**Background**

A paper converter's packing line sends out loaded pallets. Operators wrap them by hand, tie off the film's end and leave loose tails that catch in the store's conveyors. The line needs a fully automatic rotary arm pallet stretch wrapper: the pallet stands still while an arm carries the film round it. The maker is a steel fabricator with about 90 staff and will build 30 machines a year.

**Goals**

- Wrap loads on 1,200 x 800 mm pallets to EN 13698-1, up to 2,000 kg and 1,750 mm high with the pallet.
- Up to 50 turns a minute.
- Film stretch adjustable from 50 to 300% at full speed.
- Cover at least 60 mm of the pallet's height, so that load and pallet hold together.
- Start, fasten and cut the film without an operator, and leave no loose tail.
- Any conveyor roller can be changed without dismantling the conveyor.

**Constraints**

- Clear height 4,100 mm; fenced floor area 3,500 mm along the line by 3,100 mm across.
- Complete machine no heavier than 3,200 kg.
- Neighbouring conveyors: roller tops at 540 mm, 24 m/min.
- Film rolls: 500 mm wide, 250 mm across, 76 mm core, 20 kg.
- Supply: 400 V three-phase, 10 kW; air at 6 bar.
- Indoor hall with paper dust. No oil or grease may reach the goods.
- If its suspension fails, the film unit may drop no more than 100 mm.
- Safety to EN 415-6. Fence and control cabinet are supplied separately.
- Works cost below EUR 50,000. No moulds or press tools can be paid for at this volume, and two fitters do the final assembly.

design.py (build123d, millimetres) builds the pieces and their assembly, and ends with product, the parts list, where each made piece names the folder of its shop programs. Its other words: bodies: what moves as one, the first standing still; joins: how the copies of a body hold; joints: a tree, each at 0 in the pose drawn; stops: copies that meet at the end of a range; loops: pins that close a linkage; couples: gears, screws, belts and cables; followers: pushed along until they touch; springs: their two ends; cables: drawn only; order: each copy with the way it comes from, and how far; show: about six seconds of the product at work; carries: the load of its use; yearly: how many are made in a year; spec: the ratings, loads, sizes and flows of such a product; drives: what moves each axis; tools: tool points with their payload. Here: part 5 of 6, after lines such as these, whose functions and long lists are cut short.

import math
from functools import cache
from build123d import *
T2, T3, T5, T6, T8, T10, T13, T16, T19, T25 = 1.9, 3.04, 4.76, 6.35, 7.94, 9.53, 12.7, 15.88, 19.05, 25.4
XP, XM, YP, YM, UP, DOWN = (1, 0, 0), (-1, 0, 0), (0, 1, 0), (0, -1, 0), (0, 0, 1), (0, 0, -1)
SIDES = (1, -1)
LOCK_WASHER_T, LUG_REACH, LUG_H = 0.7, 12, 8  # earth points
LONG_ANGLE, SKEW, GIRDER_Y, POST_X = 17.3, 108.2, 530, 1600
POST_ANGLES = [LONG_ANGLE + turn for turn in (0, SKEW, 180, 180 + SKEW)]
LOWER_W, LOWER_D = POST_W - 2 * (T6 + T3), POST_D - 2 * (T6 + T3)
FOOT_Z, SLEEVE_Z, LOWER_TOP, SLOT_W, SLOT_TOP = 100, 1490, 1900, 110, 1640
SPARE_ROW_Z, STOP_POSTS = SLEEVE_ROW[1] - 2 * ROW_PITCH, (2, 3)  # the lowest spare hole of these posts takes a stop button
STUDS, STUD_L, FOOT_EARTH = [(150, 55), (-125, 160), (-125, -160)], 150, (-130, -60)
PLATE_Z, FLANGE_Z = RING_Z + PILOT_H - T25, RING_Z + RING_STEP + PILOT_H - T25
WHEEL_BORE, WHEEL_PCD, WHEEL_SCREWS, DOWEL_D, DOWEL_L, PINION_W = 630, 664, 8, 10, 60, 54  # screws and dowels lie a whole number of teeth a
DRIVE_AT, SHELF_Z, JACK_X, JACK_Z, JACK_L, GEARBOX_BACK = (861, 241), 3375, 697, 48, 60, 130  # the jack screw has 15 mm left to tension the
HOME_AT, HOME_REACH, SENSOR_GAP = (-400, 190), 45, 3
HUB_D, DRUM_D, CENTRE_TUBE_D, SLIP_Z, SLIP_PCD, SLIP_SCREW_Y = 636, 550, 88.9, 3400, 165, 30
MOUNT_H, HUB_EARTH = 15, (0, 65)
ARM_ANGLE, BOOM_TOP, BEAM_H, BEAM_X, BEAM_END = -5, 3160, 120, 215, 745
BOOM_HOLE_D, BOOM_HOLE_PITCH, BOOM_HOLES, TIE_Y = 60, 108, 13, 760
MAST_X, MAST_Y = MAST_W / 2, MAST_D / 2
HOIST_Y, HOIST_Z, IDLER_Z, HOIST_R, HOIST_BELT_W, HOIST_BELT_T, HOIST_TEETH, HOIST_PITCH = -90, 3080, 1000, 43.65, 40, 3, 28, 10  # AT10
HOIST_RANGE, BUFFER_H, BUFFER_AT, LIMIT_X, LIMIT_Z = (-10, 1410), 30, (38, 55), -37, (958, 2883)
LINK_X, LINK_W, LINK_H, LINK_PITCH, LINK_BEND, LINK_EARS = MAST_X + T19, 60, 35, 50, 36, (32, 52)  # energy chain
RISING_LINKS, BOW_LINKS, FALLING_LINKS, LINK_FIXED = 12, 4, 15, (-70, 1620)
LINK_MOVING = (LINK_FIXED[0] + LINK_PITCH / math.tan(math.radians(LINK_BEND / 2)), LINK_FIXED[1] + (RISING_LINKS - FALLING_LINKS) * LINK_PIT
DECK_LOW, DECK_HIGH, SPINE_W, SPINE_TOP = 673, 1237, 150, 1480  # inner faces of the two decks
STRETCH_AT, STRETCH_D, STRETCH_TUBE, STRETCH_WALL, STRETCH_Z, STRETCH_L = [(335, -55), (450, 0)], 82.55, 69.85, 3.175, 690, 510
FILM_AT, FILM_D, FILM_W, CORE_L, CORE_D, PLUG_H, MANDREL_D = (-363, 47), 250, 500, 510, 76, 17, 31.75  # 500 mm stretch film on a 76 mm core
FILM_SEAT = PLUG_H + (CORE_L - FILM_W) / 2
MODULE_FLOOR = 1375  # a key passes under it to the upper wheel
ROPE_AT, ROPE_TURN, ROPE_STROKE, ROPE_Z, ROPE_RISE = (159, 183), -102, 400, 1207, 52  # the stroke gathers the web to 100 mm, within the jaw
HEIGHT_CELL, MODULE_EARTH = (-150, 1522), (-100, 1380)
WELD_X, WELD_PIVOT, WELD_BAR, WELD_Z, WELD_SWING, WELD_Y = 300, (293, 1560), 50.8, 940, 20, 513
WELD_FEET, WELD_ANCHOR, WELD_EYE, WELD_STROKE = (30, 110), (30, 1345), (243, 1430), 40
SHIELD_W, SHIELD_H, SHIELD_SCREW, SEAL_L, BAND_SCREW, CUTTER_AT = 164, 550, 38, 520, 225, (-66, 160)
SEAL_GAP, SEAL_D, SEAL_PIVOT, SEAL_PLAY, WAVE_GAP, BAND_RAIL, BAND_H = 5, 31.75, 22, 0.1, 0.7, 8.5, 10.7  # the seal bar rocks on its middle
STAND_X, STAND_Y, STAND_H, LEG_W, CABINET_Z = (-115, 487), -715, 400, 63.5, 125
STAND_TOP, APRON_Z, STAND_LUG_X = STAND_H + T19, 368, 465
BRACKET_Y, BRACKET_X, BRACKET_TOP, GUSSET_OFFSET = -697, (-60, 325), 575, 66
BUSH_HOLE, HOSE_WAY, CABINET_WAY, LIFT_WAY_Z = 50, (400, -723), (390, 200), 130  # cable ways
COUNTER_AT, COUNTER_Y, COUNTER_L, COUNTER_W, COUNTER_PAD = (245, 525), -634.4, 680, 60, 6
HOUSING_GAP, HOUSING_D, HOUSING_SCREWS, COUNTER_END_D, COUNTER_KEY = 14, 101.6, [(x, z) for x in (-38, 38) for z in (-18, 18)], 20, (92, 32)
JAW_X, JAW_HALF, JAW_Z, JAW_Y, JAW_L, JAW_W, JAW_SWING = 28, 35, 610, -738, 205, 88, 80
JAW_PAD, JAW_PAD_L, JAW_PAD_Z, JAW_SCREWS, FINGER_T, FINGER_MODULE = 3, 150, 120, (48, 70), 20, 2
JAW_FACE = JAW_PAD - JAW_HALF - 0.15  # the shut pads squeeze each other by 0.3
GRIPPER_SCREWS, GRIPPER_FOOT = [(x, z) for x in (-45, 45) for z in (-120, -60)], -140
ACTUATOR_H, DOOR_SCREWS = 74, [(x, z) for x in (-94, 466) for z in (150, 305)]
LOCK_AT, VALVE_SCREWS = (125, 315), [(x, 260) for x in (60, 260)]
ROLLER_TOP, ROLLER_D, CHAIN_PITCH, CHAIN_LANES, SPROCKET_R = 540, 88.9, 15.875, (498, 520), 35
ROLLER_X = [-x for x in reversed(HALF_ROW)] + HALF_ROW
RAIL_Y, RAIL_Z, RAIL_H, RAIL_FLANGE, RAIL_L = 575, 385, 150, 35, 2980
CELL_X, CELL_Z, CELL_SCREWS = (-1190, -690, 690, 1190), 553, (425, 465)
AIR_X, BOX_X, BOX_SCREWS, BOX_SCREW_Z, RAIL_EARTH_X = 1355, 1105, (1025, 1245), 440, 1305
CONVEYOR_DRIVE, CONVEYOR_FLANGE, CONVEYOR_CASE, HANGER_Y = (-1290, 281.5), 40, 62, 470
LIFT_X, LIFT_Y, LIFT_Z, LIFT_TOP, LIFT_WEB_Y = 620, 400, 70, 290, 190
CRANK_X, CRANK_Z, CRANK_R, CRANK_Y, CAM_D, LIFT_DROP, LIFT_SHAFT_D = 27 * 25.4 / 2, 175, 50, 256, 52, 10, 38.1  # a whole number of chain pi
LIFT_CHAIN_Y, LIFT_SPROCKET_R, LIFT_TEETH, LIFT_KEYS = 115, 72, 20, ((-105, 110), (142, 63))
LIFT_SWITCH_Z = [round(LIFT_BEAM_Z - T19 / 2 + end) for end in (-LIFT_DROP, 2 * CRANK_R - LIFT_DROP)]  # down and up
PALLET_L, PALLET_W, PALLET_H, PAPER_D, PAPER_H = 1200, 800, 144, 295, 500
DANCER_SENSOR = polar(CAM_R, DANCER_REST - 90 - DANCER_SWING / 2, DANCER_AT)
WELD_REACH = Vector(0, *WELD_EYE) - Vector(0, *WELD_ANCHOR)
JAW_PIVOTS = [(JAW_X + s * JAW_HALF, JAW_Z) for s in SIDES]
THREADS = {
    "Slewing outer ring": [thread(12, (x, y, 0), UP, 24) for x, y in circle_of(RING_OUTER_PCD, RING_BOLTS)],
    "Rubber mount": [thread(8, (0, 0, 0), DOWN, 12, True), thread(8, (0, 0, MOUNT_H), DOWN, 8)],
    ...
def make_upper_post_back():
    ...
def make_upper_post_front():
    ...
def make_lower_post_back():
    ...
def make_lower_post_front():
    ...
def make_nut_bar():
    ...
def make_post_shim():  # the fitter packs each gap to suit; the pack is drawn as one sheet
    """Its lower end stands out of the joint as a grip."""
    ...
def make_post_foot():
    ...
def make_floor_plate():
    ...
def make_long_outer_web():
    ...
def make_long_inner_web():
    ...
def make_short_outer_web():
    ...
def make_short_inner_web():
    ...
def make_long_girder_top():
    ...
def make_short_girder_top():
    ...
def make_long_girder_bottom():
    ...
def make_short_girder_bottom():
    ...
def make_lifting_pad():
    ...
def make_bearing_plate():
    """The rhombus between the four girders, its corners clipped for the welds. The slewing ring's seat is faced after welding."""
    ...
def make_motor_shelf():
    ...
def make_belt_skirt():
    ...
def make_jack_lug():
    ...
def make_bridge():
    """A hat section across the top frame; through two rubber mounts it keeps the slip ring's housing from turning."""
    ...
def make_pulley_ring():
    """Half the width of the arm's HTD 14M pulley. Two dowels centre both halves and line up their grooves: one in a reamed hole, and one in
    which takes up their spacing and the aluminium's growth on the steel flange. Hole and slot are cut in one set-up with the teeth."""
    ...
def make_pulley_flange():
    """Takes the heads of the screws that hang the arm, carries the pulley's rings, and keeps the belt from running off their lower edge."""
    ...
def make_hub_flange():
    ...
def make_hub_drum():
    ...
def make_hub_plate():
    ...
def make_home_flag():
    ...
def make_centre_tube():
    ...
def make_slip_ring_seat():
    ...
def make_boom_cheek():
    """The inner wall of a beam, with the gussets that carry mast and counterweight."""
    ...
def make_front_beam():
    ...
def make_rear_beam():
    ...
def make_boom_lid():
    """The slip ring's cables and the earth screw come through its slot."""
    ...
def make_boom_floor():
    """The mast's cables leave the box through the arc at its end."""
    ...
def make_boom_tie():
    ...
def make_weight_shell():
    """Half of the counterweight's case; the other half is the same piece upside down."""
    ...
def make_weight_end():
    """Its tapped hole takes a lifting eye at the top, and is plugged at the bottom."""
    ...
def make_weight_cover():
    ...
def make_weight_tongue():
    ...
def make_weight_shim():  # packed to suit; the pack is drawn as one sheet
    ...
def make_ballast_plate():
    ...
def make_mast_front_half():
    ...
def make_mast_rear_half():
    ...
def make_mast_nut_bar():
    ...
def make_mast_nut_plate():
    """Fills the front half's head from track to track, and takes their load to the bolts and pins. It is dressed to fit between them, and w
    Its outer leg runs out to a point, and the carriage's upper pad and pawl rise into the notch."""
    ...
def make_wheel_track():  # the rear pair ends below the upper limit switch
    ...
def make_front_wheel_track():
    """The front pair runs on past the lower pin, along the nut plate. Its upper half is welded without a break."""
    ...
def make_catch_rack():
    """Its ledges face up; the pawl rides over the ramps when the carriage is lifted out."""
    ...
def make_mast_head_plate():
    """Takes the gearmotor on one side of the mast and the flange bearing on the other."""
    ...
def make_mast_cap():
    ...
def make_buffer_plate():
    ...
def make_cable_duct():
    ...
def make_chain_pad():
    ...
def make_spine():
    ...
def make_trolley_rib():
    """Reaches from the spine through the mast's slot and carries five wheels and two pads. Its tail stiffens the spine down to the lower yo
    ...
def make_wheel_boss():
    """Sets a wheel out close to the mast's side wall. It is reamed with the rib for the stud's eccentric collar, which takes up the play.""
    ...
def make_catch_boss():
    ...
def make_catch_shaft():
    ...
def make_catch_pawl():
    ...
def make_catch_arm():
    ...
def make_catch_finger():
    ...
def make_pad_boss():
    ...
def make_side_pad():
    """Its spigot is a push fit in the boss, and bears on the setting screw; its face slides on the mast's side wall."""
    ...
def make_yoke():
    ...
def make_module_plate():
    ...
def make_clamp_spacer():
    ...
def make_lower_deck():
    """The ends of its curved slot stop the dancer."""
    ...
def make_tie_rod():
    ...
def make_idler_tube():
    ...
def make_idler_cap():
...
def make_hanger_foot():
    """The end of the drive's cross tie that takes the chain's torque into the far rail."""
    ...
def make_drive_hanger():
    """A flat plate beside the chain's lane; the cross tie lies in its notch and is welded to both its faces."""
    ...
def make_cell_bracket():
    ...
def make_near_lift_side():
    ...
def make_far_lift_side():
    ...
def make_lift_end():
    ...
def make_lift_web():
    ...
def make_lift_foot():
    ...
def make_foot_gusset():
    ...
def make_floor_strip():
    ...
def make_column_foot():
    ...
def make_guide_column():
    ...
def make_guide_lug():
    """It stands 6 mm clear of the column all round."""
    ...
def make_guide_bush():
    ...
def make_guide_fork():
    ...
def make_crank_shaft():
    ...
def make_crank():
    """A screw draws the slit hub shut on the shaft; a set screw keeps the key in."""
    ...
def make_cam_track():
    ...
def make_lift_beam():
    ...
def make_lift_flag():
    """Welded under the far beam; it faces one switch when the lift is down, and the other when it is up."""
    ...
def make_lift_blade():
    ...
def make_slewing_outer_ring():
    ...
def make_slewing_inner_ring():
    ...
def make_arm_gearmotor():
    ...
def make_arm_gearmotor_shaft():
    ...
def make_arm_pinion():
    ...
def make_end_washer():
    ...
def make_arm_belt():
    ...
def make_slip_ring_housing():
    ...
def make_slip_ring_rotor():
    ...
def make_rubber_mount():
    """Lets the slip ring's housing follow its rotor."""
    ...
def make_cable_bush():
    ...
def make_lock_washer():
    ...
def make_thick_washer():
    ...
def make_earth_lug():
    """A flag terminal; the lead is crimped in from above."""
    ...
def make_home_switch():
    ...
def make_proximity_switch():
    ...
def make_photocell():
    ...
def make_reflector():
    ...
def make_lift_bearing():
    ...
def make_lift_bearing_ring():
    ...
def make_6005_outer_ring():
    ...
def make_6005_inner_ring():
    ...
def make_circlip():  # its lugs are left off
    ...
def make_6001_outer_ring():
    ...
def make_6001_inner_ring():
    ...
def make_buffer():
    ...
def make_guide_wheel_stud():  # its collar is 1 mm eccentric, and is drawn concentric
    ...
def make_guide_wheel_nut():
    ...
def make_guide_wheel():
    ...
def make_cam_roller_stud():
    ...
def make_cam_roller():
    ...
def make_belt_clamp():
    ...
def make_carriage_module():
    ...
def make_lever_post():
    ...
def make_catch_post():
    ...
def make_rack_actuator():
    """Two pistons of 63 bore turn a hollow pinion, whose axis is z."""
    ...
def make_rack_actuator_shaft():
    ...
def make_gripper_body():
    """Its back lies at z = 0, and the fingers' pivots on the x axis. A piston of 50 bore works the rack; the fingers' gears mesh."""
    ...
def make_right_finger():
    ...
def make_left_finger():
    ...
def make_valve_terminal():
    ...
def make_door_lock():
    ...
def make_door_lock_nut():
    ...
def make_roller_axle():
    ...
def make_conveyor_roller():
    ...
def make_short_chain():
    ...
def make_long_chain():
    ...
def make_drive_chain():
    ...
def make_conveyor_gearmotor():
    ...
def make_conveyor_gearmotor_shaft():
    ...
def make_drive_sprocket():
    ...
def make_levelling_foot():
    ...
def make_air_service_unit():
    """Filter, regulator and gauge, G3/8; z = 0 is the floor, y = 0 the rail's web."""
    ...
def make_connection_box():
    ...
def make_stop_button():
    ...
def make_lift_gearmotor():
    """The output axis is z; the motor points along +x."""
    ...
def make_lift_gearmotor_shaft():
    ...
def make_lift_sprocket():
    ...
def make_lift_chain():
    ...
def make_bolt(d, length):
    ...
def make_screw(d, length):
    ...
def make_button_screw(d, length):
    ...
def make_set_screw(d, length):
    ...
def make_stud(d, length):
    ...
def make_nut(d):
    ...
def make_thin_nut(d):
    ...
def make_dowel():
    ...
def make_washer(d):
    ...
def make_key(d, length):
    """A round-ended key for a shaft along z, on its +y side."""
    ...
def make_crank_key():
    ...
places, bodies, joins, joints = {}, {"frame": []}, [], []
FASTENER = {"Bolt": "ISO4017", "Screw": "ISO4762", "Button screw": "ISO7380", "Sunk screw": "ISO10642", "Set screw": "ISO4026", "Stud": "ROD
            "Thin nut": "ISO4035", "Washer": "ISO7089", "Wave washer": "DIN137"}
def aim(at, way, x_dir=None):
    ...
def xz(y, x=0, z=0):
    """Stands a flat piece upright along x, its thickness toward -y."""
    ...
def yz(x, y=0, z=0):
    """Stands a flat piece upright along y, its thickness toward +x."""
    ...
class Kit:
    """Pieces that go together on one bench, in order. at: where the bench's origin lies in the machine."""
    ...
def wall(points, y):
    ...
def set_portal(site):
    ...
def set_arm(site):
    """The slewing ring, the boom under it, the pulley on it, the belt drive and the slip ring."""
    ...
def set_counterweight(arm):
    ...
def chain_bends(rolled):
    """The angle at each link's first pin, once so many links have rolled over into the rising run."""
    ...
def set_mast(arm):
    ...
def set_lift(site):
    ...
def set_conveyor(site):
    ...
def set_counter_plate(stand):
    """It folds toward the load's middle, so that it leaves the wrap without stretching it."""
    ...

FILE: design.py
def set_gripper(stand):
    names = [stand.joint(name, (x, JAW_Y + FINGER_T / 2, z), (0, s, 0), range=[0, JAW_SWING]) for name, (x, z), s in zip(("right jaw", "left jaw"), JAW_PIVOTS, SIDES)]
    body = stand.copy("Gripper body", xz(BRACKET_Y - T10, JAW_X, JAW_Z))
    stand.step([body, *[stand.copy(finger, xz(JAW_Y, *at), name) for finger, name, at in zip(("Right finger", "Left finger"), names, JAW_PIVOTS)]], YM)
    stand.screws("Screw M8x25", YP, *[(JAW_X + x, BRACKET_Y, JAW_Z + z) for x, z in GRIPPER_SCREWS])
    for name, (x, z), s in zip(names, JAW_PIVOTS, SIDES):
        swing = stand.kit(name, Pos(x, JAW_Y, z) * (xz(0) if s > 0 else aim((0, -T10, 0), YP, XM)), name)
        jaw = swing.put("Clamp jaw")
        swing.put("Jaw pad", aim((JAW_FACE, JAW_PAD_Z, T10 / 2), XM, YP), way=XM, glue=jaw)
        stand.fit(swing, YM)
        stand.seen(body=name).screws("Button screw M8x25", YM, *[(x, JAW_Y - T10, z + rise) for rise in JAW_SCREWS])


def set_clamp_stand(site):
    stand, back, front = site.kit("clamp stand"), STAND_Y + LEG_W / 2 - 6, STAND_Y - LEG_W / 2
    legs = stand.put("Stand leg", *[Pos(x, STAND_Y, T8) for x in STAND_X])
    for x, leg in zip(STAND_X, legs):
        stand.put("Stand foot", Pos(x, STAND_Y), way=DOWN, weld=[leg])
    cabinet = stand.put("Cabinet", way=YP, weld=legs)
    deck = stand.put("Stand deck", Pos(0, 0, STAND_H), weld=legs)
    apron = stand.put("Stand apron", xz(front), way=YM, weld=legs + deck)
    stand.put("Stand lug", xz(front - T10, STAND_LUG_X), way=YM, weld=apron)
    bracket = stand.put("Actuator bracket", xz(BRACKET_Y), weld=deck)
    stand.put("Bracket gusset", *[yz(COUNTER_AT[0] + s * GUSSET_OFFSET - T10 / 2, BRACKET_Y, STAND_TOP) for s in SIDES], weld=bracket + deck)
    stand.put("Cable bush", xz(back - T3, *CABINET_WAY), way=YM, press=cabinet)
    stand.put("Cable bush", Pos(*HOSE_WAY, STAND_TOP), press=deck)
    stand.put("Valve terminal", Pos(0, back - T3), way=YM)
    stand.screws("Button screw M6x12", YP, *wall(VALVE_SCREWS, back))
    door = stand.kit("door")
    door.put("Cabinet door", xz(front))
    door.put("Door lock", xz(front - T2, *LOCK_AT), way=YM)
    door.put("Door lock nut", aim((LOCK_AT[0], front, LOCK_AT[1]), YP), way=YP)
    stand.fit(door, [(0, 0, -50), (0, -200, 0)])
    stand.screws("Button screw M5x10", YM, *wall(DOOR_SCREWS, front - T2))
    set_counter_plate(stand)
    set_gripper(stand)
    site.fit(stand, YM)


ROLLERS = ["conveyor"] + [f"roller {k}" for k in range(2, len(ROLLER_X) + 1)]
site = Kit("site")
blades = set_lift(site)
chains = set_conveyor(site)
set_clamp_stand(site)
set_portal(site)
arm = set_arm(site)
set_counterweight(arm)
mast, links = set_mast(arm)
load = site.kit("load", Pos(0, 0, ROLLER_TOP), "pallet lift")
pallet = load.put("Pallet", rests=blades)
load.put("Paper rolls", *[Pos((a - 1.5) * (PAPER_D + 2), (b - 1) * (PAPER_D + 2), PALLET_H) for a in range(4) for b in range(3)], rests=pallet)
site.fit(load)


# ---------------------------------------------------------------- the product

S235, S355, C45, CRMO, SHAFT = "mild steel S235", "structural steel S355", "steel C45", "alloy steel 42CrMo4", "hardened shaft steel"
INOX, ALU, POM, BRONZE, SILICONE, SPRING, PU = "stainless steel 304", "aluminium 6061-T6", "acetal (POM)", "phosphor bronze", "silicone", "spring steel", "TPU"
GREY, YELLOW, LIGHT, RED, DRIVE_GREY = "#4b4c4e paint", "#e3ac14 paint", "#9ea6a5 paint", "#a3231f paint", "#b9bbbd paint"
ZINC, BLACKENED, STEEL, INOX_LOOK, ANODISED, BRONZE_LOOK = "zinc steel", "blackened steel", "steel", "stainless steel", "aluminium", "bronze"
BLACK_PLASTIC, RUBBER = "black plastic", "black rubber"

# Made pieces by material and finish
MADE = {
    (S235, GREY): ["Upper post back", "Upper post front", "Lower post back", "Lower post front", "Nut bar", "Post foot", "Long outer web", "Long inner web",
        "Short outer web", "Short inner web", "Long girder top", "Short girder top", "Long girder bottom", "Short girder bottom", "Lifting pad", "Bearing plate",
        "Motor shelf", "Belt skirt", "Jack lug", "Bridge", "Near rail", "Far rail", "Chain cover", "Conveyor leg", "Leg stub", "Leg cap", "Leg lug", "Leg gusset",
        "Cross tie", "Tie end", "Hanger foot", "Drive hanger", "Near lift side", "Far lift side", "Lift end", "Lift web", "Lift foot", "Foot gusset", "Column foot", "Guide lug",
        "Lift beam", "Lift blade", "Lift flag"],
    (S235, YELLOW): ["Hub flange", "Hub drum", "Hub plate", "Home flag", "Centre tube", "Slip ring seat", "Front beam", "Rear beam", "Boom tie",
        "Weight shell", "Weight end", "Weight cover", "Weight tongue", "Mast nut bar", "Mast nut plate", "Mast head plate", "Mast cap", "Buffer plate", "Cable duct", "Chain pad",
        "Chain wall", "Module plate", "Weld shield"],
    (S235, LIGHT): ["Stand leg", "Stand foot", "Stand deck", "Stand apron", "Stand lug", "Cabinet", "Cabinet door", "Actuator bracket", "Bracket gusset", "Cell bracket"],
    (S235, RED): ["Lower lever", "Upper lever", "Dancer shaft", "Dancer collar"],
    (S235, ZINC): ["Floor plate", "Floor strip", "Ballast plate", "Fork base", "Fork cheek", "Clamp spacer", "Chain guide", "Weld arm", "Weld lug", "Weld outrigger",
        "Weld flange", "Seal lug", "Anchor sleeve", "Stretch tube", "Tie rod", "Mandrel", "Post shim", "Mast shim", "Weight shim", "Pulley flange"],
    (S355, ZINC): ["Lower journal", "Drive journal", "Catch shaft", "Catch pawl", "Catch arm", "Catch finger"],
    (C45, BLACKENED): ["Hoist shaft", "Crank", "Idler axle", "Pivot pin", "Roller stub", "Floating stub", "Roping pin", "Seal sleeve"],
    (CRMO, BLACKENED): ["Crank shaft"],
    (SHAFT, STEEL): ["Guide column"],
    (INOX, INOX_LOOK): ["Nip guard", "Counter shaft", "Counter plate", "Clamp jaw", "Counter rib"],
    (ALU, ANODISED): ["Pulley ring", "Idler pulley", "Lower deck", "Upper deck", "Film deck", "Idler tube", "Dancer tube", "Weld bracket", "Seal bar", "Roping block",
        "Exit arm", "Deck post", "Exit tube", "Idler cap", "Edge guide", "Counter housing"],
    (POM, BLACK_PLASTIC): ["Side pad", "Core plug", "Roping wheel"],
    (BRONZE, BRONZE_LOOK): ["Dancer bush", "Guide bush", "Guide fork"],
    (SILICONE, RUBBER): ["Jaw pad"],
    ("foam", RUBBER): ["Counter pad"],
    (SPRING, BLACKENED): ["Dancer spring", "Catch spring"],
    (S355, YELLOW): ["Boom cheek", "Boom lid", "Boom floor", "Mast front half", "Mast rear half", "Wheel track", "Front wheel track", "Catch rack", "Mast foot", "Spine", "Trolley rib", "Wheel boss", "Pad boss", "Catch boss", "Yoke"],
    (S355, GREY): ["Cam track"],
    (PU, RUBBER): ["Stop sleeve"],
}

# Bought units: what is ordered, finish, and the grams of each of its parts
BOUGHT = [
    ("four-point ball slewing ring 20 0644, 716 x 572 x 56, sealed, outer ring tapped M12", BLACKENED, {"Slewing outer ring": 23000, "Slewing inner ring": 21000}),
    ("bevel geared motor 400 V 4 kW, ratio 5.3, 275 rpm, with 24 V brake, encoder, and two output shaft seals with a leak chamber between", DRIVE_GREY, {"Arm gearmotor": 72000, "Arm gearmotor shaft": 2000}),
    ("timing pulley HTD 32-14M-40, bore 40 with keyway", BLACKENED, {"Arm pinion": 5200}),
    ("shaft end washer 13.5 x 50 x 4", ZINC, {"End washer": 55}),
    ("timing belt HTD 3360-14M-40", RUBBER, {"Arm belt": 1300}),
    ("slip ring 42 ways: 12 at 400 V 16 A, earth and 29 screened at 24 V 2 A, with one air passage, IP54", "#2c2d30 paint", {"Slip ring housing": 4500, "Slip ring rotor": 2000}),
    ("inductive sensor M18 x 1, 24 V, short", ZINC, {"Proximity switch": 60}),
    ("inductive sensor M18 x 1, 24 V, long", ZINC, {"Home switch": 70}),
    ("rubber mount 20 x 15, M8 stud and M8 socket", RUBBER, {"Rubber mount": 20}),
    ("rubber cable bush for a 50 mm hole", RUBBER, {"Cable bush": 12}),
    ("serrated lock washer DIN 6798 A 6.4", ZINC, {"Lock washer": 0.4}),
    ("thick washer DIN 7349 8.4 x 21 x 4", ZINC, {"Thick washer": 9}),
    ("earth ring lug M6, tinned copper, flag type", ZINC, {"Earth lug": 3}),
    ("spring pin ISO 8752 14 x 28", BLACKENED, {"Spring pin": 20}),
    ("square key ANSI B17.1, 3/8 x 1 in, square ends", STEEL, {"Crank key": 18}),
    ("square key ANSI B17.1, 3/8 in, 110 long, round ends", STEEL, {"Gearmotor key": 77}),
    ("square key ANSI B17.1, 3/8 in, 63 long, round ends", STEEL, {"Sprocket key": 43}),
    ("square key ANSI B17.1, 1/4 in, 40 long, round ends", STEEL, {"Hoist key": 12}),
    ("inductive distance sensor M18 x 1, 24 V, 0 to 10 V", ZINC, {"Deck sensor": 65}),
    ("photocell M18 x 1, 24 V, for diffuse or reflex use", "#b5303a plastic", {"Photocell": 25}),
    ("prism reflector 70 x 14, with two M5 inserts", "#77797b plastic", {"Reflector": 15}),
    ("hollow shaft geared motor 400 V 0.55 kW, ratio 26, 55 rpm, with 24 V brake and encoder", DRIVE_GREY, {"Hoist gearmotor": 16000, "Hoist gearmotor shaft": 800}),
    ("timing pulley AT10, 28 teeth, for 40 mm belt, bore 1 in with 1/4 in keyway", ANODISED, {"Hoist pulley": 700}),
    ("timing belt 40 AT10, open, 4430 long, polyurethane with steel cords", "#f1eadc rubber", {"Hoist belt": 1100}),
    ("toothed clamp plate for 40 AT10 belt, 160 long, tapped M8", ANODISED, {"Belt clamp": 370}),
    ("flange bearing UCFL205-16", "#8794a3 paint", {"Hoist bearing": 500, "Hoist bearing ring": 130}),
    ("flange bearing UCFL208-24", "#8794a3 paint", {"Lift bearing": 1250, "Lift bearing ring": 400}),
    ("rubber buffer 30 x 30 with M8 stud", RUBBER, {"Buffer": 35}),
    ("cam follower KRE40, sealed, with eccentric collar and nut M18 x 1.5", STEEL, {"Guide wheel stud": 140, "Guide wheel": 125, "Guide wheel nut": 25}),
    ("cam follower KR52, sealed, stud 20 h7 with M20 x 1.5", STEEL, {"Cam roller stud": 160, "Cam roller": 300}),
    ("energy chain 44 x 25 inside, R75, with strain-relief end brackets", "#3a3b3e plastic", {"Outer link": 42, "Inner link": 42, "Fixed bracket": 45, "Moving bracket": 55}),
    ("field module IP65 24 V: remote I/O, two 5/2 valves and a weld transformer 400 V 250 W", "#6f6a55 plastic", {"Carriage module": 3800}),
    ("synchronous inline geared motor 400 V 0.75 kW, ratio 5, 600 rpm, with single-cable encoder, pilot, jaw coupling for a 15 mm shaft, and two output shaft seals with a leak chamber between", DRIVE_GREY, {"Upright gearmotor": 6500, "Upright gearmotor shaft": 400}),
    ("synchronous bevel geared motor 400 V 1 kW, ratio 3.5, 850 rpm, with single-cable encoder, pilot, jaw coupling for a 15 mm shaft, and two output shaft seals with a leak chamber between", DRIVE_GREY, {"Angle gearmotor": 7500, "Angle gearmotor shaft": 400}),
    ("spring anchor post M10 x 28", ZINC, {"Spring post": 18}),
    ("spring anchor post M10 x 46", ZINC, {"Lever post": 32}),
    ("spring anchor post M10 x 42", ZINC, {"Catch post": 28}),
    ("star knob 50 with M10 x 18 stud", BLACK_PLASTIC, {"Star knob": 45}),
    ("rodless air cylinder, bore 18, stroke 400, with guided slide, both ports at one end and reed switches", ANODISED, {"Roping cylinder": 800, "Roping slide": 120}),
    ("round air cylinder, bore 40, stroke 40, with rear eye, rod clevis and reed switches", INOX_LOOK, {"Weld cylinder": 560, "Weld cylinder rod": 330}),
    ("clevis pin 12 x 24 with spring clip", ZINC, {"Clevis pin": 25}),
    ("flanged plain bearing 16 x 18 x 8", BLACK_PLASTIC, {"Pivot bush": 2}),
    ("impulse sealing band 24 V 200 W, 508 long, on its insulating rail, with thermal cut-out", "#8a6a45 plastic", {"Weld band": 110}),
    ("hot wire cutter 24 V 50 W, with sprung terminal blocks and thermal cut-out", BLACK_PLASTIC, {"Hot wire cutter": 260}),
    ("rack and pinion air actuator, bore 63, 90 deg, 60 N m, hollow shaft 20 with keyway, with reed switches", ANODISED, {"Rack actuator": 4200, "Rack actuator shaft": 450}),
    ("angular gripper actuator, air cylinder of bore 50 with rack and gears, stops set to 80 deg, 18 N m a finger, with reed switches", ANODISED, {"Gripper body": 3200, "Right finger": 550, "Left finger": 550}),
    ("valve terminal 24 V, four 3/2 valves, with I/O", "#3a3c40 plastic", {"Valve terminal": 1300}),
    ("quarter-turn lock M19 x 1", BLACK_PLASTIC, {"Door lock": 20}),
    ("thin nut M19 x 1", ZINC, {"Door lock nut": 6}),
    ("pallet conveyor roller 88.9 x 2.9, axle 20, twin sprockets 10B-1 with 15 teeth", "#e6e6e4 paint", {"Roller axle": 2800, "Conveyor roller": 7600}),
    ("roller chain 10B-1, 32 links", BLACKENED, {"Short chain": 480}),
    ("roller chain 10B-1, 36 links", BLACKENED, {"Long chain": 540}),
    ("roller chain 10B-1, 48 links", BLACKENED, {"Drive chain": 700}),
    ("helical geared motor 400 V 0.75 kW, ratio 16.5, 86 rpm", DRIVE_GREY, {"Conveyor gearmotor": 17000, "Conveyor gearmotor shaft": 300}),
    ("sprocket 10B-1, 15 teeth, bore 20 with keyway", BLACKENED, {"Drive sprocket": 400}),
    ("levelling foot 110 with M20 spindle", ZINC, {"Levelling foot": 900}),
    ("air service unit G3/8: filter, regulator, gauge and 24 V dump valve", LIGHT, {"Air service unit": 1200}),
    ("terminal box IP65 with mains inlet connector 400 V 32 A, 24 V 10 A socket, earth bar, air bulkheads and cable glands", "#2f3032 paint", {"Connection box": 4500}),
    ("emergency stop button M16 x 1, 24 V, two contacts", "#c0281e plastic", {"Stop button": 60}),
    ("hollow shaft geared motor 400 V 1.1 kW, ratio 176, 8 rpm, with 24 V brake and encoder", DRIVE_GREY, {"Lift gearmotor": 58000, "Lift gearmotor shaft": 2200}),
    ("sprocket 16B-1, 20 teeth, bore 1.5 in with 3/8 in keyway, timed to the teeth", BLACKENED, {"Lift sprocket": 2200}),
    ("roller chain 16B-1, 74 links", BLACKENED, {"Lift chain": 5000}),
]

pieces = {name: {"folder": name.lower().replace(" ", "_"), "material": material, "finish": finish} for (material, finish), names in MADE.items() for name in names}
pieces |= {name: {"folder": "stretch_sleeve", "material": PU, "finish": finish} for name, finish in (("Slow sleeve", "#85868a rubber"), ("Fast sleeve", "#2f56a0 rubber"))}
pieces |= {name: {"bought": order, "finish": finish, "grams": grams, **({"threads": THREADS[name]} if name in THREADS else {})} for order, finish, parts in BOUGHT for name, grams in parts.items()}
pieces |= {name: {"bought": f"{FASTENER[kind]} M{size}"} for name in places for kind, _, size in [name.partition(" M")] if kind in FASTENER}
pieces |= {name: {"bought": f"parallel key DIN 6885 A {name[4:]}", "finish": STEEL, "material": C45} for name in places if name.startswith("Key ")}
pieces |= {f"{size} {ring} ring": {"bought": f"BEARING {size}"} for size in (6001, 6004, 6005) for ring in ("inner", "outer")}
pieces |= {
    "Dowel": {"bought": f"ISO2338 {DOWEL_D}x{DOWEL_L}"},
    "Circlip": {"bought": "circlip DIN 471 25 x 1.2", "finish": BLACKENED, "material": SPRING, "grams": 2, "flexible": True},
    "Film roll": {"bought": "stretch film 500 mm x 23 um on a 76 mm core", "finish": "#e9e9e7 plastic", "material": "LDPE", "grams": 20000, "prop": True},
    "Pallet": {"bought": "Euro pallet EN 13698-1", "finish": "pine", "material": "pine", "grams": 25000, "prop": True},
    "Paper rolls": {"bought": "three tissue rolls 295 x 500, stacked", "finish": "#e4e2de paint", "material": "card", "grams": 15000, "prop": True},
}

# Supply. The PLC, inverters, safety relay and 24 V supply stand in a cabinet of their own, which plugs into the connection box.
#   400 V 3~ 32 A mains, behind a main switch and fuses, feeds six inverters, each with its own breaker; 24 V 10 A, fused by branch, feeds
#   brakes, valves, sensors and I/O; air at 6 bar enters at the service unit.
#   Arm motor 4 kW: 16 A peak inverter with braking resistor; hybrid cable 4 x 2.5 with brake and encoder pairs, up the post.
#   Hoist motor 0.55 kW: 3 A inverter with chopper and a braking resistor of 400 ohm, 200 W (1.5 kW at 780 V), for the 312 W and 1.8 kJ of each descent;
#   hybrid cable 4 x 1.5 with brake and encoder pairs, through the slip ring and the boom.
#   Stretch motors 0.75 and 1 kW: 6 A servo inverters on one DC link; chain-rated hybrid cables 4 x 0.75 with one encoder pair, 10 mm across and good for R75,
#   through slip ring and energy chain.
#   Lift motor 1.1 kW: 5 A inverter with chopper and a braking resistor of 200 ohm, 200 W (3 kW at 780 V), for the 880 W and 1.9 kJ of a full pallet
#   coming down; hybrid cable 4 x 1.5 with brake and encoder pairs.
#   Conveyor motor 0.75 kW: 4 A inverter with chopper and a braking resistor of 400 ohm, 200 W, for the 160 J of a stop; cable 4 x 1.5.
#   The resistors stand on the cabinet's roof, and each one's thermal switch opens its inverter's contactor.
#   Carriage module: 400 V 1 A, 24 V 2 A, field bus and air, through slip ring and energy chain. It reads the dancer sensor, the height cell and the
#   reed switches, works the roping and weld cylinders, and its transformer heats the weld band and the cutter wire.
#   Home switch, both hoist limit switches: 24 V inputs, by M12 leads. The conveyor runs only
#   while the lift's lower switch is on. Valve terminal: 24 V 1 A and field bus; it works the counter plate and the gripper, and reads their reed switches.
#   The stop buttons, on the outer faces of two posts, each have a lead of four cores over the top frame to the safety relay: the inverters ramp down and
#   lose their torque, the brakes close and the dump valve vents the air.
#   The machine runs inside an interlocked fence, which is left out with the cabinet; the cabinet and each door have a stop button of their own.
#   Each motor cable has an earth core; portal, conveyor, boom and carriage each have an earth lead and screw of their own
cables, HOSE = [], "#2f6fc0 plastic"  # their ties and the units' own plugs and glands are left off


def cable(d, *legs, finish=RUBBER):
    """Each leg is a bench and the corners that lie on it; corners are rounded to three diameters and more."""
    route = [(bench.body, Vector(bench.point(p))) for bench, *corners in legs for p in corners]
    ways = [(b - a).normalized() for (_, a), (_, b) in zip(route, route[1:])]
    through = []
    for (body, p), before, after in zip(route, ways[:1] + ways, ways + ways[-1:]):
        reach = 3.2 * d * math.tan(math.radians(before.get_angle(after)) / 2)
        spots = [(p - before * reach, before), (p + after * reach, after)] if reach > 1 else [(p, after)]
        through += [[body, [round(v, 1) for v in at], [round(v, 3) for v in way]] for at, way in spots]
    cables.append({"d": d, "finish": finish, "through": through})


top, car = site.seen(Rot(0, 0, LONG_ANGLE)), mast.seen(body="carriage")
BOX_FLOOR, GIRDER_RUN, BOOM_RUN, DECK_TOP = BOX_SCREW_Z - 165, 3470, BOOM_TOP - BEAM_H / 2, DECK_HIGH + T16


def up_the_post(lane):
    """From the connection box into the slot of the far post, and up into its girder."""
    x, y = BOX_X + 100 - lane, GIRDER_Y - lane
    return (site, (x, 640, BOX_FLOOR), (x, 640, 170)), (top, (POST_X - 200, y, 170), (POST_X, y, 170), (POST_X, y, GIRDER_RUN))


cable(14, *up_the_post(44), (top, (1130, GIRDER_Y - 44, GIRDER_RUN), (1130, 365, GIRDER_RUN), (1130, 365, 3320), (1130, 127, 3320), (1130, 127, SHELF_Z + 8)))
for d, lane, x, finish in ((20, 24, 22, RUBBER), (12, 5, -2, RUBBER), (8, -8, -22, HOSE)):  # power, control and air to the slip ring
    cable(d, *up_the_post(lane), (top, (x, GIRDER_Y - lane, GIRDER_RUN), (x, 95, GIRDER_RUN)), finish=finish)
for k, lane, x in zip(STOP_POSTS, (-28, -18), (-110, -90)):  # across the rhombus, along the post's girder and down to its stop button
    girder = site.seen(Rot(0, 0, POST_ANGLES[k - 1]))
    across = [(x, GIRDER_Y - lane, GIRDER_RUN), (x, -x / math.tan(math.radians(SKEW)) if k == 2 else 0, GIRDER_RUN)]
    cable(6, *up_the_post(lane), (top, *across), (girder, (0 if k == 2 else -x, GIRDER_Y, GIRDER_RUN), (POST_X, GIRDER_Y, GIRDER_RUN), (POST_X, GIRDER_Y, SPARE_ROW_Z),
                                                  (POST_X + LOWER_D / 2 - 36, GIRDER_Y, SPARE_ROW_Z)))
cable(5, *up_the_post(-38), (top, (-200, GIRDER_Y + 38, GIRDER_RUN), (-200, 330, GIRDER_RUN), (*HOME_AT, GIRDER_RUN), (*HOME_AT, PLATE_Z + T25 + 35)))


def along_the_boom(x, rise=0, to=-TIE_Y - 60):
    return arm, (x, -rise, SLIP_Z), (x, -rise, BOOM_RUN + rise), (x, to, BOOM_RUN + rise)


def to_the_carriage(x, k):
    """Down the duct on the mast, and through the energy chain to the window of its guide."""
    lane, duct = LINK_X + (14, 25.4, 36.3, 46.2)[k], (MAST_X + 7.5, (24, 42, 58, 74)[k])
    return (along_the_boom(x), (mast, (x, 135, BOOM_RUN), (x, 135, 2755 - 12 * k), (duct[0] + 12, 135, 2755 - 12 * k), (*duct, 2715 - 12 * k), (*duct, 1440 - 14 * k),
                                (duct[0], -18, 1440 - 14 * k), (lane, LINK_FIXED[0], 1440 - 14 * k), (lane, *LINK_FIXED)),
            *[(link, (LINK_PITCH / 2, 0, LINK_X + LINK_W / 2 - lane)) for link in links], (car, (lane, *LINK_MOVING), (lane, LINK_MOVING[0], 1305 + 22 * k)))


cable(10, *to_the_carriage(-18, 0), (car, (242, LINK_MOVING[0], 1305), (242, -36, 1305), (242, -36, 1527), (STRETCH_AT[0][0] - 25, -36, 1527)))
cable(10, *to_the_carriage(-6, 1), (car, (225, LINK_MOVING[0], 1327), (225, 72, 1465), (STRETCH_AT[1][0] - 28, 72, 1465)))
cable(9, *to_the_carriage(6, 2), (car, (208, LINK_MOVING[0], 1349), (208, -160, 1325), (-130, -160, 1325), (-130, -80, 1325), (-130, -80, MODULE_FLOOR)))
cable(8, *to_the_carriage(18, 3), (car, (204, LINK_MOVING[0], 1371), (204, -170, 1345), (150, -170, 1325), (-146, -170, 1325), (-146, -80, 1325), (-146, -80, MODULE_FLOOR)), finish=HOSE)
cable(10, along_the_boom(0, -16, -2 * BOOM_HOLE_PITCH),  # through the cheek and along the rear beam to the hoist motor
      (arm, (-160, -2 * BOOM_HOLE_PITCH, BOOM_RUN - 16), (-160, -770, BOOM_RUN - 16), (-262, -870, HOIST_Z + 40), (-262, -1055, HOIST_Z + 40)))
for x, z, run in zip((-8, 8), LIMIT_Z, ([(-66, 104, 2900), (-66, 104, 1060), (-66, 145, 1010)], [(8, 145, 2930)])):  # angled plugs, which the film clears
    cable(5, along_the_boom(x, 16), (mast, (4 * x, 160, BOOM_RUN + 16), (4 * x, 160, 2990), *run, (*run[-1][:2], z), (LIMIT_X + math.copysign(6, run[-1][0] - LIMIT_X), 145, z)))


def from_the_module(k, *corners):
    """Out of the module's floor and along the back of the upper yoke."""
    x, z = -158 - 7 * k, 1276 + 6 * k
    return car, (x, -80, MODULE_FLOOR), (x, -80, z), (x, -158, z), (corners[0][0], -158, z), *[(*c, z)[:3] for c in corners if c[1] != -158]


cable(5, from_the_module(3, (DANCER_SENSOR[0], -158), (DANCER_SENSOR[0], -110), (DANCER_SENSOR[0], -75, DECK_TOP + 30), (DANCER_SENSOR[0], DANCER_SENSOR[1] - 6, DECK_TOP + 30)))
cable(5, (car, (-218, -108, MODULE_FLOOR), (-218, -108, 1336), (-190, -142, 1336), (-190, -142, 1480), (-180, -160, HEIGHT_CELL[1]), (HEIGHT_CELL[0] - 6, -160, HEIGHT_CELL[1])))
rodless = car.seen(Pos(*ROPE_AT) * Rot(0, 0, ROPE_TURN))
for k, finish in enumerate((HOSE, HOSE, RUBBER)):  # the roping cylinder's air and reed switches
    x, port = 9 * k - 9, DECK_HIGH - 15
    cable(4, from_the_module(k, (217, -158), (217, 100)), (rodless, (x, 60, 1276 + 6 * k), (x, 60, port), (x, 17, port)), finish=finish)
barrel = mast.seen(aim((WELD_X, *WELD_ANCHOR), WELD_REACH, XP), "weld cylinder")
for k, (along, r, finish) in enumerate(((29, 23.5, HOSE), (124, 23.5, HOSE), (80, 22, RUBBER))):  # the weld cylinder's air and reed switches
    x = WELD_X + 8 - 8 * k
    cable(4, from_the_module((4, 3, 2)[k], (230, -100), (230, 1), (x, 1), (x, 30)), (barrel, (0, 46, along), (0, r, along)), finish=finish)
welder, shield = mast.seen(Pos(WELD_X, 0), "weld arm"), WELD_Y + T3
rail_y = shield + SEAL_GAP + SEAL_D + BAND_RAIL / 2
for k, s in enumerate(SIDES):
    x, terminal = 6 * s, (-96, WELD_Z + s * CUTTER_AT[1])
    cable(5, from_the_module(6 + k, (252, -100), (252, 150), (252, 240, 1480), (252, 240 + 8 * k, 1609)),
          (welder, (x, 308, 1609), (x, 308, 880), (x, 345, 880), (x - 20, 400, 905), (x - 20, 490, 905), (terminal[0], 490, WELD_Z + s * 60), (terminal[0], 490, terminal[1]), (terminal[0], shield, terminal[1])))
    cable(3, (welder, (-62, shield + 22, WELD_Z + s * 185), (-62, rail_y, WELD_Z + s * 185)), (welder.seen(body="seal bar"), (-30, rail_y, WELD_Z + s * 245), (-8, rail_y, WELD_Z + s * 245)))


def from_the_box(k, *corners):
    """Out of the connection box's back, under the far rail."""
    x, z = BOX_X - 140 + 18 * k, 360
    return site, (x, RAIL_Y, z), *[(x if a is None else a, b, *(c or [z])) for a, b, *c in corners]


cable(10, from_the_box(0, (None, 520), (-1120, 520), (-1120, 258), (-1120, 258, CONVEYOR_DRIVE[1]), (CONVEYOR_DRIVE[0] + 108, 258, CONVEYOR_DRIVE[1])))
cable(12, from_the_box(1, (None, 0), (None, 0, LIFT_WAY_Z), (200, 0, LIFT_WAY_Z), (200, 20, 285), (-115, 20, 285), (-115, -50, 285)))
for k, z in enumerate(LIFT_SWITCH_Z):
    cable(5, from_the_box(10 + k, (None, 485 - 12 * k), (0, 485 - 12 * k), (0, 485 - 12 * k, z), (0, LIFT_Y + 35, z)))
for k, x in enumerate(CELL_X):
    cable(4, from_the_box(3 + k, (None, -500 - 8 * k), (x + 55, -500 - 8 * k), (x + 55, -585), (x + 55, -585, CELL_Z), (x + 30, -603, CELL_Z), (x + 6, -603, CELL_Z)))
VALVE_END = VALVE_SCREWS[1][0] + 15
cable(8, from_the_box(2, (None, -450), (398, -450), (398, -450, 200), (398, -703, 200), (330, -703, 240), (VALVE_END, -703, 240)))
cable(8, (site, (AIR_X - 34, -615, 510), (1280, -615, 510), (1280, -615, 340), (1280, -480, 340), (382, -480, 340), (382, -480, 200), (382, -703, 200), (330, -703, 280), (VALVE_END, -703, 280)), finish=HOSE)
cable(8, from_the_box(8, (None, -470), (1264, -470), (1264, -615), (1264, -615, 535), (AIR_X - 34, -615, 535)), finish=HOSE)
cable(4, from_the_box(9, (None, -460), (1272, -460), (1272, -635), (1272, -635, 548), (AIR_X - 34, -635, 548)))  # the dump valve
# Two hoses and a reed switch lead go to the underside of the counter plate's actuator, and as many to the gripper's.
for n, (middle, reach, z) in enumerate(((COUNTER_AT[0], 117, COUNTER_AT[1] - ACTUATOR_H / 2), (JAW_X, 25, JAW_Z + GRIPPER_FOOT))):
    for k, (x, finish) in enumerate(((middle + reach, HOSE), (middle - reach, HOSE), (middle, RUBBER))):
        valve, lane, y, rise = VALVE_SCREWS[0][0] + 30 + 46 * (2 * n + min(k, 1)) + 10 * (k == 2), HOSE_WAY[0] + 8 - 12 * n, HOSE_WAY[1] - 10 + 6 * k, 10 * n
        cable(4, (site, (valve, y, 290), (valve, y, 335 + rise), (lane, y, 335 + rise), (lane, y, 450 - rise), (x, y, 450 - rise), (x, y, z)), finish=finish)
EARTH, LUG_TOP = "#7da52c plastic", LOCK_WASHER_T + LUG_H
foot, rail_lug = (POST_X + FOOT_EARTH[0] + LUG_REACH, GIRDER_Y + FOOT_EARTH[1]), RAIL_EARTH_X + LUG_REACH
hub_lug, plate_lug = (HUB_EARTH[0] + LUG_REACH, HUB_EARTH[1]), MODULE_EARTH[0] + LUG_REACH
cable(5, (site, (BOX_X + 35, 640, BOX_FLOOR), (BOX_X + 35, 640, 170)), (top, (POST_X - 200, foot[1], 170), (*foot, 170), (*foot, FOOT_Z + LUG_TOP)), finish=EARTH)
cable(5, (site, (BOX_X + 160, 615, 395), (rail_lug, 615, 395), (rail_lug, 615, BOX_SCREW_Z), (rail_lug, RAIL_Y + LUG_TOP, BOX_SCREW_Z)), finish=EARTH)
cable(4, (arm, (0, 27, SLIP_Z), (0, 27, BOOM_TOP - 35), (*hub_lug, BOOM_TOP - 35), (*hub_lug, BOOM_TOP - LUG_TOP)), finish=EARTH)
cable(4, (car, (-120, -112, MODULE_FLOOR), (-120, -112, 1340), (plate_lug, -160, 1340), (plate_lug, -160, MODULE_EARTH[1]), (plate_lug, -130 - T5 - LUG_TOP, MODULE_EARTH[1])), finish=EARTH)

SPIRAL = 12  # links that roll over while the carriage climbs the load
FILM_MIDDLE = mast.point((*FILM_AT, DECK_LOW + FILM_SEAT + FILM_W / 2))


def wrapping(turns, rolled):
    """The pose after so many turns of the arm, at 200% pre-stretch; the carriage climbs two pitches for each link that rolls over."""
    chain = {link.body: now - drawn for link, now, drawn in zip(links, chain_bends(rolled), chain_bends(0)) if link not in (links[RISING_LINKS - 1], links[-2])}
    return {"arm": -360 * turns, "carriage": 2 * LINK_PITCH * rolled, "slow roller": -1800 * turns, "fast roller": 5400 * turns, "film roll": -600 * turns, **chain}


def copies(name, piece):
    return [at * piece for at in places[name]]


if __name__ == "__main__":
    assembly = Compound(children=[
        *copies("Floor strip", make_floor_strip()),  # Floor strip
        *copies("Stud M20x150", make_stud(20, 150)),  # Stud M20x150
        *copies("Nut M20", make_nut(20)),  # Nut M20
        *copies("Lift web", make_lift_web()),  # Lift web
        *copies("Lift end", make_lift_end()),  # Lift end
        *copies("Column foot", make_column_foot()),  # Column foot
        *copies("Lift foot", make_lift_foot()),  # Lift foot
        *copies("Foot gusset", make_foot_gusset()),  # Foot gusset
        *copies("Near lift side", make_near_lift_side()),  # Near lift side
        *copies("Far lift side", make_far_lift_side()),  # Far lift side
        *copies("Guide column", make_guide_column()),  # Guide column
        *copies("Bolt M16x35", make_bolt(16, 35)),  # Bolt M16x35
        *copies("Lift gearmotor", make_lift_gearmotor()),  # Lift gearmotor
        *copies("Lift gearmotor shaft", make_lift_gearmotor_shaft()),  # Lift gearmotor shaft
        *copies("Bolt M12x30", make_bolt(12, 30)),  # Bolt M12x30
        *copies("Lift sprocket", make_lift_sprocket()),  # Lift sprocket
        *copies("Crank shaft", make_crank_shaft()),  # Crank shaft
        *copies("Gearmotor key", make_key(LIFT_SHAFT_D, LIFT_KEYS[0][1])),  # Gearmotor key
        *copies("Sprocket key", make_key(LIFT_SHAFT_D, LIFT_KEYS[1][1])),  # Sprocket key
        *copies("Set screw M8x16", make_set_screw(8, 16)),  # Set screw M8x16
        *copies("Lift bearing", make_lift_bearing()),  # Lift bearing
        *copies("Lift bearing ring", make_lift_bearing_ring()),  # Lift bearing ring
        *copies("Washer M12", make_washer(12)),  # Washer M12
        *copies("Set screw M8x10", make_set_screw(8, 10)),  # Set screw M8x10
        *copies("Crank key", make_crank_key()),  # Crank key
        *copies("Crank", make_crank()),  # Crank
        *copies("Washer M20", make_washer(20)),  # Washer M20
        *copies("Screw M12x70", make_screw(12, 70)),  # Screw M12x70
        *copies("Cam roller stud", make_cam_roller_stud()),  # Cam roller stud
        *copies("Cam roller", make_cam_roller()),  # Cam roller
        *copies("Thin nut M20x1.5", make_thin_nut(20)),  # Thin nut M20x1.5
        *copies("Cable bush", make_cable_bush()),  # Cable bush
        *copies("Home switch", make_home_switch()),  # Home switch
        *copies("Lift chain", make_lift_chain()),  # Lift chain
        *copies("Lift beam", make_lift_beam()),  # Lift beam
        *copies("Cam track", make_cam_track()),  # Cam track
        *copies("Lift flag", make_lift_flag()),  # Lift flag
        *copies("Lift blade", make_lift_blade()),  # Lift blade
        *copies("Guide lug", make_guide_lug()),  # Guide lug
        *copies("Guide bush", make_guide_bush()),  # Guide bush
        *copies("Guide fork", make_guide_fork()),  # Guide fork
        *copies("Thick washer", make_thick_washer()),  # Thick washer
        *copies("Bolt M8x25", make_bolt(8, 25)),  # Bolt M8x25
        *copies("Far rail", make_far_rail()),  # Far rail
        *copies("Connection box", make_connection_box()),  # Connection box
        *copies("Screw M6x16", make_screw(6, 16)),  # Screw M6x16
        *copies("Lock washer", make_lock_washer()),  # Lock washer
        *copies("Earth lug", make_earth_lug()),  # Earth lug
        *copies("Bolt M6x8", make_bolt(6, 8)),  # Bolt M6x8
        *copies("Drive hanger", make_drive_hanger()),  # Drive hanger
        *copies("Bolt M10x25", make_bolt(10, 25)),  # Bolt M10x25
        *copies("Nut M10", make_nut(10)),  # Nut M10
        *copies("Conveyor gearmotor", make_conveyor_gearmotor()),  # Conveyor gearmotor
        *copies("Conveyor gearmotor shaft", make_conveyor_gearmotor_shaft()),  # Conveyor gearmotor shaft
        *copies("Screw M8x20", make_screw(8, 20)),  # Screw M8x20
        *copies("Drive sprocket", make_drive_sprocket()),  # Drive sprocket
        *copies("Set screw M6x12", make_set_screw(6, 12)),  # Set screw M6x12
        *copies("Cross tie", make_cross_tie()),  # Cross tie
        *copies("Tie end", make_tie_end()),  # Tie end
        *copies("Hanger foot", make_hanger_foot()),  # Hanger foot
        *copies("Bolt M10x20", make_bolt(10, 20)),  # Bolt M10x20
        *copies("Bolt M8x30", make_bolt(8, 30)),  # Bolt M8x30
        *copies("Roller axle", make_roller_axle()),  # Roller axle
        *copies("Conveyor roller", make_conveyor_roller()),  # Conveyor roller
        *copies("Bolt M12x25", make_bolt(12, 25)),  # Bolt M12x25
        *copies("Drive chain", make_drive_chain()),  # Drive chain
        *copies("Long chain", make_long_chain()),  # Long chain
        *copies("Short chain", make_short_chain()),  # Short chain
        *copies("Near rail", make_near_rail()),  # Near rail
        *copies("Conveyor leg", make_conveyor_leg()),  # Conveyor leg
        *copies("Leg cap", make_leg_cap()),  # Leg cap
        *copies("Leg lug", make_leg_lug()),  # Leg lug
        *copies("Leg stub", make_leg_stub()),  # Leg stub
        *copies("Levelling foot", make_levelling_foot()),  # Levelling foot
        *copies("Leg gusset", make_leg_gusset()),  # Leg gusset
        *copies("Chain cover", make_chain_cover()),  # Chain cover
        *copies("Reflector", make_reflector()),  # Reflector
        *copies("Button screw M6x10", make_button_screw(6, 10)),  # Button screw M6x10
        *copies("Cell bracket", make_cell_bracket()),  # Cell bracket
        *copies("Photocell", make_photocell()),  # Photocell
        *copies("Air service unit", make_air_service_unit()),  # Air service unit
        *copies("Stand leg", make_stand_leg()),  # Stand leg
        *copies("Stand foot", make_stand_foot()),  # Stand foot
        *copies("Cabinet", make_cabinet()),  # Cabinet
        *copies("Stand deck", make_stand_deck()),  # Stand deck
        *copies("Stand apron", make_stand_apron()),  # Stand apron
        *copies("Stand lug", make_stand_lug()),  # Stand lug
        *copies("Actuator bracket", make_actuator_bracket()),  # Actuator bracket
        *copies("Bracket gusset", make_bracket_gusset()),  # Bracket gusset
        *copies("Valve terminal", make_valve_terminal()),  # Valve terminal
        *copies("Button screw M6x12", make_button_screw(6, 12)),  # Button screw M6x12
        *copies("Cabinet door", make_cabinet_door()),  # Cabinet door
        *copies("Door lock", make_door_lock()),  # Door lock
        *copies("Door lock nut", make_door_lock_nut()),  # Door lock nut
        *copies("Button screw M5x10", make_button_screw(5, 10)),  # Button screw M5x10
        *copies("Counter housing", make_counter_housing()),  # Counter housing
        *copies("6005 outer ring", make_6005_outer_ring()),  # 6005 outer ring
        *copies("6005 inner ring", make_6005_inner_ring()),  # 6005 inner ring
        *copies("Counter plate", make_counter_plate()),  # Counter plate
        *copies("Counter shaft", make_counter_shaft()),  # Counter shaft
        *copies("Counter rib", make_counter_rib()),  # Counter rib
        *copies("Counter pad", make_counter_pad()),  # Counter pad
        *copies("Circlip", make_circlip()),  # Circlip
        *copies("Key 6x6x32", make_key(COUNTER_END_D, COUNTER_KEY[1])),  # Key 6x6x32
        *copies("Rack actuator", make_rack_actuator()),  # Rack actuator
        *copies("Rack actuator shaft", make_rack_actuator_shaft()),  # Rack actuator shaft
        *copies("Screw M8x70", make_screw(8, 70)),  # Screw M8x70
        *copies("Gripper body", make_gripper_body()),  # Gripper body
        *copies("Right finger", make_right_finger()),  # Right finger
        *copies("Left finger", make_left_finger()),  # Left finger
        *copies("Screw M8x25", make_screw(8, 25)),  # Screw M8x25
        *copies("Clamp jaw", make_clamp_jaw()),  # Clamp jaw
        *copies("Jaw pad", make_jaw_pad()),  # Jaw pad
        *copies("Button screw M8x25", make_button_screw(8, 25)),  # Button screw M8x25
        *copies("Floor plate", make_floor_plate()),  # Floor plate
        *copies("Lower post back", make_lower_post_back()),  # Lower post back
        *copies("Nut bar", make_nut_bar()),  # Nut bar
        *copies("Lower post front", make_lower_post_front()),  # Lower post front
        *copies("Post foot", make_post_foot()),  # Post foot
        *copies("Upper post front", make_upper_post_front()),  # Upper post front
        *copies("Upper post back", make_upper_post_back()),  # Upper post back
        *copies("Post shim", make_post_shim()),  # Post shim
        *copies("Bolt M6x12", make_bolt(6, 12)),  # Bolt M6x12
        *copies("Stop button", make_stop_button()),  # Stop button
        *copies("Thin nut M16x1", make_thin_nut(16)),  # Thin nut M16x1
        *copies("Bearing plate", make_bearing_plate()),  # Bearing plate
        *copies("Long girder top", make_long_girder_top()),  # Long girder top
        *copies("Long outer web", make_long_outer_web()),  # Long outer web
        *copies("Long inner web", make_long_inner_web()),  # Long inner web
        *copies("Long girder bottom", make_long_girder_bottom()),  # Long girder bottom
        *copies("Short girder top", make_short_girder_top()),  # Short girder top
        *copies("Short outer web", make_short_outer_web()),  # Short outer web
        *copies("Short inner web", make_short_inner_web()),  # Short inner web
        *copies("Short girder bottom", make_short_girder_bottom()),  # Short girder bottom
        *copies("Lifting pad", make_lifting_pad()),  # Lifting pad
        *copies("Motor shelf", make_motor_shelf()),  # Motor shelf
        *copies("Belt skirt", make_belt_skirt()),  # Belt skirt
        *copies("Jack lug", make_jack_lug()),  # Jack lug
        *copies("Slewing outer ring", make_slewing_outer_ring()),  # Slewing outer ring
        *copies("Slewing inner ring", make_slewing_inner_ring()),  # Slewing inner ring
        *copies("Bolt M12x45", make_bolt(12, 45)),  # Bolt M12x45
        *copies("Boom cheek", make_boom_cheek()),  # Boom cheek
        *copies("Boom tie", make_boom_tie()),  # Boom tie
        *copies("Front beam", make_front_beam()),  # Front beam
        *copies("Rear beam", make_rear_beam()),  # Rear beam
        *copies("Boom floor", make_boom_floor()),  # Boom floor
        *copies("Boom lid", make_boom_lid()),  # Boom lid
        *copies("Hub plate", make_hub_plate()),  # Hub plate
        *copies("Centre tube", make_centre_tube()),  # Centre tube
        *copies("Slip ring seat", make_slip_ring_seat()),  # Slip ring seat
        *copies("Hub drum", make_hub_drum()),  # Hub drum
        *copies("Hub flange", make_hub_flange()),  # Hub flange
        *copies("Home flag", make_home_flag()),  # Home flag
        *copies("Pulley flange", make_pulley_flange()),  # Pulley flange
        *copies("Screw M12x80", make_screw(12, 80)),  # Screw M12x80
        *copies("Dowel", make_dowel()),  # Dowel
        *copies("Pulley ring", make_pulley_ring()),  # Pulley ring
        *copies("Washer M8", make_washer(8)),  # Washer M8
        *copies("Screw M8x65", make_screw(8, 65)),  # Screw M8x65
        *copies("Nut M12", make_nut(12)),  # Nut M12
        *copies("Bolt M12x60", make_bolt(12, 60)),  # Bolt M12x60
        *copies("Arm gearmotor", make_arm_gearmotor()),  # Arm gearmotor
        *copies("Arm gearmotor shaft", make_arm_gearmotor_shaft()),  # Arm gearmotor shaft
        *copies("Bolt M12x35", make_bolt(12, 35)),  # Bolt M12x35
        *copies("Arm pinion", make_arm_pinion()),  # Arm pinion
        *copies("End washer", make_end_washer()),  # End washer
        *copies("Arm belt", make_arm_belt()),  # Arm belt
        *copies("Slip ring housing", make_slip_ring_housing()),  # Slip ring housing
        *copies("Slip ring rotor", make_slip_ring_rotor()),  # Slip ring rotor
        *copies("Rubber mount", make_rubber_mount()),  # Rubber mount
        *copies("Bridge", make_bridge()),  # Bridge
        *copies("Screw M8x12", make_screw(8, 12)),  # Screw M8x12
        *copies("Weight shell", make_weight_shell()),  # Weight shell
        *copies("Weight end", make_weight_end()),  # Weight end
        *copies("Weight tongue", make_weight_tongue()),  # Weight tongue
        *copies("Ballast plate", make_ballast_plate()),  # Ballast plate
        *copies("Stud M16x200", make_stud(16, 200)),  # Stud M16x200
        *copies("Washer M16", make_washer(16)),  # Washer M16
        *copies("Nut M16", make_nut(16)),  # Nut M16
        *copies("Weight cover", make_weight_cover()),  # Weight cover
        *copies("Weight shim", make_weight_shim()),  # Weight shim
        *copies("Mast front half", make_mast_front_half()),  # Mast front half
        *copies("Mast nut bar", make_mast_nut_bar()),  # Mast nut bar
        *copies("Catch rack", make_catch_rack()),  # Catch rack
        *copies("Front wheel track", make_front_wheel_track()),  # Front wheel track
        *copies("Mast nut plate", make_mast_nut_plate()),  # Mast nut plate
        *copies("Wheel track", make_wheel_track()),  # Wheel track
        *copies("Mast rear half", make_mast_rear_half()),  # Mast rear half
        *copies("Buffer plate", make_buffer_plate()),  # Buffer plate
        *copies("Mast cap", make_mast_cap()),  # Mast cap
        *copies("Mast head plate", make_mast_head_plate()),  # Mast head plate
        *copies("Cable duct", make_cable_duct()),  # Cable duct
        *copies("Chain pad", make_chain_pad()),  # Chain pad
        *copies("Buffer", make_buffer()),  # Buffer

        *copies("Proximity switch", make_proximity_switch()),  # Proximity switch
        *copies("Spine", make_spine()),  # Spine
        *copies("Trolley rib", make_trolley_rib()),  # Trolley rib
        *copies("Wheel boss", make_wheel_boss()),  # Wheel boss
        *copies("Pad boss", make_pad_boss()),  # Pad boss
        *copies("Catch boss", make_catch_boss()),  # Catch boss
        *copies("Yoke", make_yoke()),  # Yoke
        *copies("Module plate", make_module_plate()),  # Module plate
        *copies("Clamp spacer", make_clamp_spacer()),  # Clamp spacer
        *copies("Belt clamp", make_belt_clamp()),  # Belt clamp
        *copies("Guide wheel stud", make_guide_wheel_stud()),  # Guide wheel stud
        *copies("Guide wheel", make_guide_wheel()),  # Guide wheel
        *copies("Guide wheel nut", make_guide_wheel_nut()),  # Guide wheel nut
        *copies("Side pad", make_side_pad()),  # Side pad
        *copies("Catch shaft", make_catch_shaft()),  # Catch shaft
        *copies("Catch pawl", make_catch_pawl()),  # Catch pawl
        *copies("Catch arm", make_catch_arm()),  # Catch arm
        *copies("Catch finger", make_catch_finger()),  # Catch finger
        *copies("Catch post", make_catch_post()),  # Catch post
        *copies("Button screw M6x16", make_button_screw(6, 16)),  # Button screw M6x16
        *copies("Lever post", make_lever_post()),  # Lever post
        *copies("Catch spring", make_catch_spring()),  # Catch spring
        *copies("Carriage module", make_carriage_module()),  # Carriage module
        *copies("Idler tube", make_idler_tube()),  # Idler tube
        *copies("Idler cap", make_idler_cap()),  # Idler cap
        *copies("6001 inner ring", make_6001_inner_ring()),  # 6001 inner ring
        *copies("6001 outer ring", make_6001_outer_ring()),  # 6001 outer ring
        *copies("Roller stub", make_roller_stub()),  # Roller stub
        *copies("Floating stub", make_floating_stub()),  # Floating stub
        *copies("Tie rod", make_tie_rod()),  # Tie rod
        *copies("Lower deck", make_lower_deck()),  # Lower deck
        *copies("Screw M10x45", make_screw(10, 45)),  # Screw M10x45
        *copies("Screw M10x25", make_screw(10, 25)),  # Screw M10x25
